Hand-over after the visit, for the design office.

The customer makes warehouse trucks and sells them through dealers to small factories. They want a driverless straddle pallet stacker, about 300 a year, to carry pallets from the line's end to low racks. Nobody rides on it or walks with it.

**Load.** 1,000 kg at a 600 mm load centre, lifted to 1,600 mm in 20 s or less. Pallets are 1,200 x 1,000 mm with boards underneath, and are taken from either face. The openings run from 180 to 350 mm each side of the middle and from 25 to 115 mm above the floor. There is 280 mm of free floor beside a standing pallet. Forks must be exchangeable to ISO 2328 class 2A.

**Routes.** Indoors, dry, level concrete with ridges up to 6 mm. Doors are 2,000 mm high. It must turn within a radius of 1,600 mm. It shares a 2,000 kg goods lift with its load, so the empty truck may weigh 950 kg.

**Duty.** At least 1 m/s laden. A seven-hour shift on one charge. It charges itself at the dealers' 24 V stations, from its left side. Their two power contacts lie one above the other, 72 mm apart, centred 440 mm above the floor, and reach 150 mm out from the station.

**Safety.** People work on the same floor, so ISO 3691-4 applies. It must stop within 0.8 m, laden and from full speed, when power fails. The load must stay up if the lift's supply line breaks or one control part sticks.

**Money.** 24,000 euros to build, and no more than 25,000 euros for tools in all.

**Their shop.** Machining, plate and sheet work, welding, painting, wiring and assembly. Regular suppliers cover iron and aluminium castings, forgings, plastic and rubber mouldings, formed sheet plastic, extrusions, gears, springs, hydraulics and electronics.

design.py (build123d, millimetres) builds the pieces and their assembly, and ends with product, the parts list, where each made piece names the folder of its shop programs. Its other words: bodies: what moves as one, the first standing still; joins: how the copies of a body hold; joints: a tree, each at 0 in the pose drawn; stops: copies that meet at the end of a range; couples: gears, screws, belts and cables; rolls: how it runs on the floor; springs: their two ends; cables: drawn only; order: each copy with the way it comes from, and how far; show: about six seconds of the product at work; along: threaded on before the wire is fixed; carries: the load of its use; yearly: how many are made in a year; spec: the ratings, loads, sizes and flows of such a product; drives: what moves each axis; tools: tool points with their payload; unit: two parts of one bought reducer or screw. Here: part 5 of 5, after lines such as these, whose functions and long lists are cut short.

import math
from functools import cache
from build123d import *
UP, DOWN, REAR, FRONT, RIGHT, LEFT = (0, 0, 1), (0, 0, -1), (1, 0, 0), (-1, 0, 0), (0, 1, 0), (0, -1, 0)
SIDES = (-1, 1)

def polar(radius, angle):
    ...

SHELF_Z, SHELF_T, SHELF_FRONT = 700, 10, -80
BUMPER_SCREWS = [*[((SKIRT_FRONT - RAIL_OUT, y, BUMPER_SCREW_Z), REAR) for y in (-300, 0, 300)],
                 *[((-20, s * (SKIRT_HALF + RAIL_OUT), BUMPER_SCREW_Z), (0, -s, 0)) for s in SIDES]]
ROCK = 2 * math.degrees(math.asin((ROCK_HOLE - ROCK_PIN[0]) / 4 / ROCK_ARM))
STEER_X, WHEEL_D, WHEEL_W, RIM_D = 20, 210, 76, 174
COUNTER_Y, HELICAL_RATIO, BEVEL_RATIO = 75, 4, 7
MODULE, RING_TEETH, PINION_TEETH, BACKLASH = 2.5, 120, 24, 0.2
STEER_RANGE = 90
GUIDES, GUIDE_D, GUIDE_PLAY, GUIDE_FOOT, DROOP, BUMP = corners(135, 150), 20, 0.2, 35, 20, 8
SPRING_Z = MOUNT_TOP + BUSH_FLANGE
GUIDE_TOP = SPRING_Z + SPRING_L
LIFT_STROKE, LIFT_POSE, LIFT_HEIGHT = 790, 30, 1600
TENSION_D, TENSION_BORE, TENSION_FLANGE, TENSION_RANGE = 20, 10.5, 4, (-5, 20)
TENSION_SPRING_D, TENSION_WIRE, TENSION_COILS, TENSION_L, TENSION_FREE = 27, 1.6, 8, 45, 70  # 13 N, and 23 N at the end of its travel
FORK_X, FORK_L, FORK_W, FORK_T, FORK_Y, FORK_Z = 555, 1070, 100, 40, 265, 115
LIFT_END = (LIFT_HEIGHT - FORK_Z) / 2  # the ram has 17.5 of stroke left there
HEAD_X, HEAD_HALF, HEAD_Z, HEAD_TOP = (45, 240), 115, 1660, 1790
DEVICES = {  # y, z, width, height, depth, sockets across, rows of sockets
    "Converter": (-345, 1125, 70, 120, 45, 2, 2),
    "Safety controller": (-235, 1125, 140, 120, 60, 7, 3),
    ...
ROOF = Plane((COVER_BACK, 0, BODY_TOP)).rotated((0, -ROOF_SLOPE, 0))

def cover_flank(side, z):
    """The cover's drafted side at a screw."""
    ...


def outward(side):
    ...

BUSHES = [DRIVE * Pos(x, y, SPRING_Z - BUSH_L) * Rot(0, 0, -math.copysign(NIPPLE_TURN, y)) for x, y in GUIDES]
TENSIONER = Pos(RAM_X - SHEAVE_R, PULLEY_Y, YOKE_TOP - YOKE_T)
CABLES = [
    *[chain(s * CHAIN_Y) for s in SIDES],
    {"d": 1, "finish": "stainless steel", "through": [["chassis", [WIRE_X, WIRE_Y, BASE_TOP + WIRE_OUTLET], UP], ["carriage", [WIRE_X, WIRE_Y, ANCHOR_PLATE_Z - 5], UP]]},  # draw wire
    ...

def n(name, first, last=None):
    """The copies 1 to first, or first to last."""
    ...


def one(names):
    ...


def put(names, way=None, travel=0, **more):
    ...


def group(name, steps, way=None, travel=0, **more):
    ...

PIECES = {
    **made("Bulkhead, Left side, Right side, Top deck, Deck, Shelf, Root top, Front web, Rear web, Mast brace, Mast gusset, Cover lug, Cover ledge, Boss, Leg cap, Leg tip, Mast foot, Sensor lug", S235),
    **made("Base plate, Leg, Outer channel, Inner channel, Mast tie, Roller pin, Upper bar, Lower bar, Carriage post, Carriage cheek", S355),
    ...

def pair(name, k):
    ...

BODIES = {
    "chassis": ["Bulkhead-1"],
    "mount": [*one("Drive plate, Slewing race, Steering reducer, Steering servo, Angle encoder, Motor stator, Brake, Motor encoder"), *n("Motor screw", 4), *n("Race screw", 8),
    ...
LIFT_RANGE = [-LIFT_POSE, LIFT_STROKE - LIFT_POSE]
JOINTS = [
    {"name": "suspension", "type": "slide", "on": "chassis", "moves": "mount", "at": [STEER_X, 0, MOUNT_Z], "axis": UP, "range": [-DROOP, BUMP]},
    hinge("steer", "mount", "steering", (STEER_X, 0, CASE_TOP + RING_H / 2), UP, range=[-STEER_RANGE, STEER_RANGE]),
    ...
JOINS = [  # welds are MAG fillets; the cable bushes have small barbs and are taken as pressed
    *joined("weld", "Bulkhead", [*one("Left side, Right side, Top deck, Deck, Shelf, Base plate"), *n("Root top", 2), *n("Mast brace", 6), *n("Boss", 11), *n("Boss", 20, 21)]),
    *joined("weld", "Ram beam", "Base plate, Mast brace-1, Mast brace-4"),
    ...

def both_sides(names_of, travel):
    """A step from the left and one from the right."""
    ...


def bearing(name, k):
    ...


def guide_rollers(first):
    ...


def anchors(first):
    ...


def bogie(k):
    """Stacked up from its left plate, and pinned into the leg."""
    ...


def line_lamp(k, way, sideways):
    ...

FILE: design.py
CHASSIS_STEPS = [
    put("Bulkhead"), put(n("Boss", 11), FRONT, 30), put(n("Boss", 20, 21), REAR, 30), put("Deck, Shelf", FRONT, 50), put("Left side", LEFT, 30), put("Right side", RIGHT, 30),
    put("Top deck", UP, 80), put(["Cover ledge-1", *n("Boss", 16, 19)], DOWN, 20), put(n("Cover lug", 4), FRONT, 30), put("Base plate", REAR, 150), put(n("Outer channel", 2), UP, 30),
    *both_sides(lambda k: n("Mast brace", 3 * k - 2, 3 * k), 120), put([*n("Front web", 2), *n("Rear web", 2)], UP, 40), *both_sides(lambda k: f"Root top-{k}", 120),
    *both_sides(lambda k: f"Mast foot-{k}, Yoke seat-{k}", 50), put("Ram beam", UP, 120), *both_sides(lambda k: f"Mast gusset-{k}", 100),
    *[step for k, s in enumerate(SIDES, 1) for step in group(f"leg {k}", [
        put(f"Leg-{k}"), put(f"Leg cap-{2 * k - 1}", FRONT, 20), put(f"Leg cap-{2 * k}", REAR, 20), put(f"Leg tip-{k}", REAR, 20)], outward(s), 50)],
    *bogie(1), *bogie(2), *both_sides(lambda k: f"Foot screw-{k}", 30), put(n("Hose clip", 2), REAR, 20), put(n("Clip screw", 2), REAR, 25),
    *[put(f"Leg conduit-{k}, Large bush-{k}", outward(-s), 230) for k, s in enumerate(SIDES, 1)], put(n("Large bush", 3, 4), FRONT, 15),
    put("Hose bush", path=[[15, 0, 0], [0, 200, 0]]), put("Charge bush-1", RIGHT, 15), put("Key switch", LEFT, 40), put("Button nut-6", RIGHT, 30),
    *[put(f"Caster plate-{k}, Caster fork-{k}, Caster wheel-{k}", DOWN, 140) for k in (1, 2)], put(n("Caster screw", 8), DOWN, 30),
    put("Wire encoder", UP, 20), put(n("Wire encoder screw", 2), UP, 20),
    *[step for k in (3, 4) for step in group(f"lift switch {k}", [put(f"Limit switch-{k}"), put(f"Switch nut-{k + 2}", FRONT, 10)], FRONT, 90)], put(n("Switch nut", 3, 4), REAR, 70),
    put(n("Leg scanner", 2), UP, 20), put(n("Leg scanner screw", 4), UP, 20),
]

DRIVE_STEPS = [  # the drive is hoisted onto a trolley by its eye bolts, and wheeled into the open well
    put(n("Bed shim", 4), UP, 20), put(n("Bed washer", 4), UP, 20),
    *group("drive", [
        put("Gear case, Gearbox input, Countershaft, Gearbox output"),
        put("Wheel hub, Drive tyre", LEFT, 200), put(n("Wheel screw", 5), LEFT, 70),
        put("Slewing gear, Slewing race", UP, 30), put([*n("Ring screw", 8), "Steering lug-1"], UP, 60),
        *group("drive plate", [
            put("Drive plate"), put([*n("Guide bush", 4), *n("Steering stop", 2)], UP, 130), put(n("Bush screw", 16), UP, 40),
            *[put(f"Grease nipple-{k}", -Plane(bush).x_dir, 12) for k, bush in enumerate(BUSHES, 1)],
            put("Steering reducer, Steering shaft, Steering servo", UP, 70), put(n("Reducer screw", 4), UP, 30),
            put("Angle encoder, Encoder shaft", UP, 60), put(n("Encoder screw", 2), UP, 30), put("Steering pinion, Feedback pinion", DOWN, 50),
            put("Pinion washer", DOWN, 10), put("Pinion screw", DOWN, 30),
            put("Pinion lock, Feedback lock", (*polar(1, 180 / PINION_TEETH - 90), 0), 15), put("Feedback clip", (*polar(-1, 180 / PINION_TEETH), 0), 15),
            put(n("Limit switch", 2), UP, 30), put(n("Switch nut", 2), UP, 70),
            put(n("Guide post", 4), DOWN, 250), put(n("Drive spring", 4), UP, 120), put(n("Spring seat", 4), UP, 110), put(n("Guide screw", 5, 8), UP, 40)], UP, 200),
        put(n("Race screw", 8), UP, 50), put("Motor stator, Motor rotor, Brake, Brake disc, Motor encoder", UP, 320), put(n("Motor screw", 4), UP, 80),
        put("Drive bed", DOWN, 190), put(n("Guide screw", 4), DOWN, 40)],
        path=[[0, 0, 25], [-500, 0, 0]]),
    put(n("Bed screw", 4), DOWN, 140),
]

MAST_STEPS = [
    *group("mast", [
        put("Mast cap"), put(n("Inner channel", 2), DOWN, 20), put("Mast tie", FRONT, 20), *both_sides(lambda k: pair("Roller pin", k), 20), *guide_rollers(1),
        *[step for k in (1, 2) for step in group(f"stop {k}", [put(f"Cap stop-{k}"), put(f"Stop nut-{k}", DOWN, 60)], UP, 50)],
        *group("ram", [
            put("Ram tube, Ram foot, Ram rod, Rod swivel"), put("Burst valve", FRONT, 20),
            *group("crosshead", [
                put("Crosshead"), put("Sheave axle", LEFT, 130), put("Crosshead lock-2", REAR, 40), *both_sides(lambda k: f"Sheave spacer-{k + 2}", 90),
                *[step for k, s in enumerate(SIDES, 1) for step in group(f"sheave {k}", [
                    put(f"Sheave-{k}"), put(bearing("Sheave bearing", 2 * k - 1), LEFT, 30), put(f"Sheave spacer-{k}", RIGHT, 40), put(bearing("Sheave bearing", 2 * k), RIGHT, 30)], outward(s), 80)],
                put("Sheave spacer-5", RIGHT, 40), put("Cable pulley", RIGHT, 30), *both_sides(lambda k: f"End washer-{k + 1}", 10), *both_sides(lambda k: f"End screw-{k + 1}", 30)], UP, 40),
            put("Crosshead lock-1", REAR, 40)], REAR, 250),
        put(n("Crosshead screw", 2), UP, 60),
        *group("carriage", [
            put("Lower bar"), put(n("Carriage post", 2), UP, 20), put("Upper bar", UP, 20), put("Anchor plate", FRONT, 20), put("Sensor lug", DOWN, 20),
            *both_sides(lambda k: f"Carriage cheek-{k}", 20), *both_sides(lambda k: pair("Roller pin", k + 2), 20), *guide_rollers(5), *anchors(3), put("Cable gland-2", UP, 15),
            put("Junction box", UP, 20), put(n("Junction screw", 2), UP, 20), put("Wire screw", DOWN, 20), put("Photo sensor-3", RIGHT, 20), put(pair("Sensor screw", 3), RIGHT, 25)],
            DOWN, 560)], UP, 1300),
    put("End washer-1", DOWN, 10), put("End screw-1", DOWN, 30),
    *group("yoke", [
        put("Ram yoke"), *anchors(1), *group("tensioner", [put("Tension sleeve"), put("Tension spring", UP, 100)], DOWN, 60), put("Tension washer", UP, 10), put("Cable gland-1", UP, 15)],
        path=[[0, 0, -70], [-18, 0, 0], [0, -800, 0]]),
    *[put(pair("Yoke screw", k), path=[[0, 0, -70], [0, s * 150, 0]]) for k, s in enumerate(SIDES, 1)],
    *[step for k, s in enumerate(SIDES, 1) for step in group(f"fork {k}", [
        put(f"Fork-{k}"), put(f"Photo sensor-{k}", DOWN, 30), put(pair("Sensor screw", k), DOWN, 25), put(f"Lead guard-{k}", RIGHT, 10)], outward(s), 130)],
    put([*n("Fork lock", 2), *n("Fork stop", 2)], UP, 45),
]

ELECTRIC_STEPS = [
    *group("charger", [
        put("Charge neck"), put("Charge foot", RIGHT, 20), put("Charge back", LEFT, 20), put(["Charge rim-1", *n("Charge pillar", 4)], LEFT, 20), put("Charge bush-2", LEFT, 100),
        *group("contacts", [
            put("Insulator"), *[step for k in (1, 2) for step in group(f"strip {k}", [put(f"Power strip-{k}"), put(f"Power stud-{k}", RIGHT, 15)], LEFT, 40)], put(n("Pilot strip", 2), LEFT, 20),
            put([*n("Contact washer", 8), *n("Charge lug", 2)], RIGHT, 10), put(n("Lug washer", 2), RIGHT, 30), put([*n("Contact screw", 8), *n("Lug screw", 2)], RIGHT, 45)], LEFT, 45),
        put(n("Insulator washer", 4), LEFT, 20), put(n("Insulator screw", 4), LEFT, 40)], LEFT, 30),
    put(n("Charge screw", 4), RIGHT, 30),
    *[step for k, s in enumerate(SIDES, 1) for step in (
        put(f"Stop box-{k}", outward(s), 20), put(n("Stop box screw", 4 * k - 3, 4 * k), outward(s), 60), put(f"Stop button-{k}, Stop knob-{k}", outward(s), 40),
        *line_lamp(k, outward(s), (-s, 0, 0)))],
    put("Fan", FRONT, 40), put("Fan guard", FRONT, 20), put(n("Fan screw", 4), FRONT, 40), put("Isolator, Charge inlet", RIGHT, 65), put(n("Side screw", 8), RIGHT, 20),
    *group("control panel", [
        put("Control panel"), put([f"{name}-1" for name, (_, z, *_) in DEVICES.items() if z > SHELF_Z], FRONT, 20), put(n("Unit screw", 20), FRONT, 20),
        put(n("Standoff", 6), FRONT, 15), put("IO board", FRONT, 15), put(n("Board screw", 6), FRONT, 15)], FRONT, 400),
    *group("drive panel", [put("Drive panel"), put("Traction drive, Drive fuses, Steering drive", FRONT, 20), put(n("Unit screw", 21, 26), FRONT, 20)], path=[[-20, 0, 0], [0, 4, 0], [-400, 0, 0]]),
    put(n("Panel screw", 11), FRONT, 30),
    *group("pump", [put("Manifold, Oil tank, Pump motor, Pump drive, Valve coil, Seat valve"), put(n("Pump motor screw", 2), UP, 30), put(n("Pump drive screw", 2), FRONT, 20),
                    put("Pressure sensor, Tank screw-1", FRONT, 20), put("Hose fitting, Tank screw-2", REAR, 20)], FRONT, 400), put(n("Pump screw", 4), UP, 30),
    put("Battery", FRONT, 400), put(n("Battery screw", 4), UP, 25),
    *group("post", [
        put("Post"), put("Post back", REAR, 20), put("Post foot", DOWN, 20), put("Head tray", UP, 20), put("Screen back", FRONT, 20), put(["Screen rim-1", *n("Screen pillar", 4)], FRONT, 20),
        put(n("Speaker", 2), FRONT, 30), put(n("Speaker screw", 4), FRONT, 15), put("Radio", UP, 140), put(n("Radio screw", 2), DOWN, 20), put(n("Radio nut", 2), UP, 30),
        *line_lamp(3, FRONT, LEFT), put(n("Bracket nut", 2), REAR, 15),
        *group("screen", [put("Screen front"), put("Display, Display glass", FRONT, 40), put([*n("Display screw", 4), "Push button-1", *n("Signal lamp", 2)], FRONT, 40),
                          put("Screen stop, Stop knob-4", FRONT, 40), put(n("Button nut", 4), REAR, 40)], FRONT, 50),
        put(n("Screen screw", 4), FRONT, 20), put("Head scanner", UP, 60), put(n("Head scanner screw", 4), FRONT, 15),
        *group("hood", [put("Head hood"), *both_sides(lambda k: f"Beacon-{k}", 20),
                        *[put([*pair("Beacon screw", k), f"Small bush-{k + 6}"], outward(-s), 20) for k, s in enumerate(SIDES, 1)],
                        put(n("Antenna", 2), UP, 20), put(n("Antenna nut", 2), DOWN, 20)], UP, 140),
        *both_sides(lambda k: pair("Hood screw", k), 15)], UP, 30),
    put(n("Post screw", 4), UP, 30),
]

COVER_STEPS = [
    *group("skirt", [
        put("Skirt ledge"), put(["Skirt wall-1", *n("Boss", 12, 15)], UP, 20), put("Bumper rail", DOWN, 20), put("Nose bracket", REAR, 20), put("Skirt top", UP, 20), put("Nose hood", FRONT, 20),
        put("Nose scanner", FRONT, 70), put([*n("Nose screw", 2), *n("Small bush", 9, 10)], REAR, 20), put("Bumper", FRONT, 330),
        *[put(f"Bumper screw-{k}", way, 20) for k, (_, way) in enumerate(BUMPER_SCREWS, 1)]], FRONT, 300),
    put(n("Skirt screw", 4), UP, 35),
    *group("cover", [put("Cover"), put("Light strip", ROOF.z_dir, 20), put(n("Strip screw", 2), -ROOF.z_dir, 20), put("Stop button-3, Stop knob-3", FRONT, 40), put("Button nut-5", REAR, 40)],
           path=[[0, 0, 10], [-420, 0, 0]]),
    *[put(pair(name, k), cover_flank(s, 0).z_dir, 20) for name in ("Cover washer", "Cover screw") for k, s in enumerate(SIDES, 1)],
]

product = {
    "name": "Driverless straddle pallet stacker",
    "yearly": 300,
    "pieces": PIECES,
    "bodies": BODIES,
    "joins": JOINS,
    "joints": JOINTS,
    "stops": [
        {"joint": "suspension", "at": -DROOP, "between": one("Guide bush, Guide post")},
        {"joint": "suspension", "at": BUMP, "between": one("Guide bush, Spring seat")},
        *[{"joint": "lift", "at": end, "between": one("Ram rod, Ram tube")} for end in LIFT_RANGE],
        {"joint": "tensioner", "at": TENSION_RANGE[0], "between": one("Tension washer, Ram yoke")},
        {"joint": "tensioner", "at": TENSION_RANGE[1], "between": one("Tension sleeve, Ram yoke")},
        *[{"joint": f"bogie {k}", "at": s * ROCK, "between": one(f"Rocker plate-{2 * k}, Rock pin-{k}")} for k in (1, 2) for s in SIDES],
    ],
    "couples": [
        {"follows": "countershaft", "drive": "traction", "ratio": BEVEL_RATIO, "between": one("Countershaft, Gearbox output"), "unit": True},
        {"follows": "traction rotor", "drive": "countershaft", "ratio": -HELICAL_RATIO, "between": one("Gearbox input, Countershaft"), "unit": True},
        {"follows": "steering pinion", "drive": "steer", "ratio": -RING_TEETH / PINION_TEETH, "between": one("Steering pinion, Slewing gear")},
        {"follows": "feedback pinion", "drive": "steer", "ratio": -RING_TEETH / PINION_TEETH, "between": one("Feedback pinion, Slewing gear")},
        {"follows": "forks", "drive": "lift", "ratio": 1, "cable": True},  # by the two leaf chains
    ],
    "springs": [
        *[{"copy": f"Drive spring-{k}", "from": ["mount", [STEER_X + x, y, SPRING_Z]], "to": ["chassis", [STEER_X + x, y, GUIDE_TOP]]} for k, (x, y) in enumerate(GUIDES, 1)],
        {"copy": "Tension spring-1", "from": ["tensioner", list(TENSIONER.position - (0, 0, TENSION_L))], "to": ["chassis", list(TENSIONER.position)]},
    ],
    "rolls": {"along": REAR, "driven_by": "traction", "wheels": [
        ["traction", "Drive tyre-1"], *[[f"load roller {k}", f"Roller tyre-{k}"] for k in range(1, 5)], *[[f"caster wheel {k}", f"Caster wheel-{k}"] for k in (1, 2)]]},
    "drives": [
        # The brake gives 8 N m x 28 = 224 N m, 249 with the gears' drag: under the gearbox's 300, and the 275 that the tyre passes at a friction of 0.6. From 1.05 m/s it stops the laden truck in 0.47 m, or 0.59 with the wheel 20 mm down.
        {"joint": "traction", "by": one("Motor stator, Motor rotor"), "rated": 120, "peak": 300, "speed": 640, "brake": True, "with": "steer"},  # 4.8 N m x 28 x 0.9
        {"joint": "steer", "by": one("Steering reducer, Steering shaft"), "rated": 150, "peak": 300, "speed": 60},  # 1.27 N m x 200, within the reducer's rating
        {"joint": "lift", "by": one("Ram tube, Ram rod"), "rated": 28500, "peak": 33000, "speed": 50, "brake": True},
    ],
    "tools": [{"on": "Fork-1", "at": [FORK_X + 600, 0, FORK_Z], "payload_kg": 1000}],
    "carries": [{"on": n("Fork", 2), "newtons": 9810}],
    # Battery rail, 24 V, 200 A on 70 mm2: battery, isolator, main fuse of 200 A, main contactor, drive fuses. From these: 100 A on 35 mm2 to the traction drive (80 A, 200 A peak),
    #   125 A on 50 mm2 to the pump drive (115 A), 50 A on 10 mm2 to the steering drive (25 A, 60 A peak). All return by the return bar.
    #   The truck only creeps (30 A) while the pump runs, so the rail carries 180 A at most, and 270 A for seconds when it starts off.
    # Charging, 29 V, 100 A on 50 mm2: power strips, charge contactor, charge fuse of 125 A, main fuse. The strips are dead until the pilot strips report the station.
    #   A hand charger in the charge inlet feeds the battery's own port on 2 x 10 mm2 and wakes a pack that has cut out, whatever the key and the isolator do.
    #   Its plug opens the inlet's auxiliary contacts, and the safety controller then keeps the drives off and the brake on.
    # Control rail, 24 V, 10 A: main fuse, control fuse of 15 A, key switch, converter, then to the safety controller and the IO board. The board's bus lead feeds the computer,
    #   which feeds the display and the network switch; these feed the speakers, the head scanner and the radio.
    #   The key also feeds the three drives, which precharge their capacitors from it; the main contactor closes only after that, and stays closed for a scanner's stop.
    # Traction drive: motor on 3 x 16 mm2, brake (1 A, shut without power) and motor encoder, each on its own lead.
    # Steering drive: servo on 3 x 2.5 mm2, its encoder, the angle encoder and both steering switches.
    # Pump drive: pump motor, by studs of its own, the pressure sensor, and the proportional lowering valve (0.8 A), whose stage is fed by a safe output, not by the key.
    #   The seat valve (0.8 A) lies between the ram and that valve, on a safe output of its own. Either holds the load alone; at each start they are opened in turn, and the forks must not sink.
    #   It stops lowering when the pressure falls under that of the empty carriage or the wire encoder stands still: the forks have landed, and the chains are about to go slack.
    # Safety controller: four stop buttons, bumper, nose scanner, both leg scanners, both lift switches, charge inlet and the lit reset button, on yellow two-channel leads.
    #   The nose scanner guards what the skirt hides from the leg scanners: 0.3 m ahead of the bumper at rest and when creeping, 1.1 m at full speed.
    #   Speed, steering angle and fork height reach it by CANopen Safety in the blue leads; from them it picks the scanners' fields, and allows only 0.3 m/s
    #   forks first or with the forks raised, and 1.05 m/s otherwise. Its outputs are the drives' enable lines, the brake's safe output, both valves' supplies and the main contactor, whose mirror contact it reads.
    # IO board: a fuse at its inlet and a resettable one at each plug. Fan, line lamps, beacons, light strip, start lamp and charge contactor are on protected switches;
    #   A TVS array at the bus plug clamps both CAN lines to the return.
    # Leads end in lugs or keyed plugs and are tied into looms every 200 mm; most lugs, plugs and ties are left out
    "cables": CABLES,
    "order": CHASSIS_STEPS + DRIVE_STEPS + MAST_STEPS + ELECTRIC_STEPS + COVER_STEPS,
    "show": [
        {"light": True, "seconds": 0.2},
        {"move": {"traction": 400}, "seconds": 1.2},
        {"move": {"lift": LIFT_END}, "seconds": 2},
        {"move": {"traction": 0}, "seconds": 1.2},
        {"move": {"steer": STEER_RANGE}, "seconds": 0.6},
        {"move": {"steer": -STEER_RANGE}, "seconds": 0.8},
        {"move": {"steer": 0, "lift": 0}, "seconds": 1.6},
    ],
    "spec": {
        "grams": 800000,
        "size": [1912, 1480, HEAD_TOP + 12], "volts": 24,
        "watts": 640, "run_hours": 7,  # the mean draw of a shift, down to a tenth of the charge
        "work": [{"drive": "lift", "by": "fluid", "out": "forks", "travel": LIFT_STROKE, "newtons": 9810, "rated": 28500}],
        "loads": [*[{"on": f"Fork-{k}", "newtons": 4905, "at": [FORK_X + 600, s * FORK_Y, FORK_Z]} for k, s in enumerate(SIDES, 1)], {"in": "Ram tube-1", "bar": 140}],
    },
}
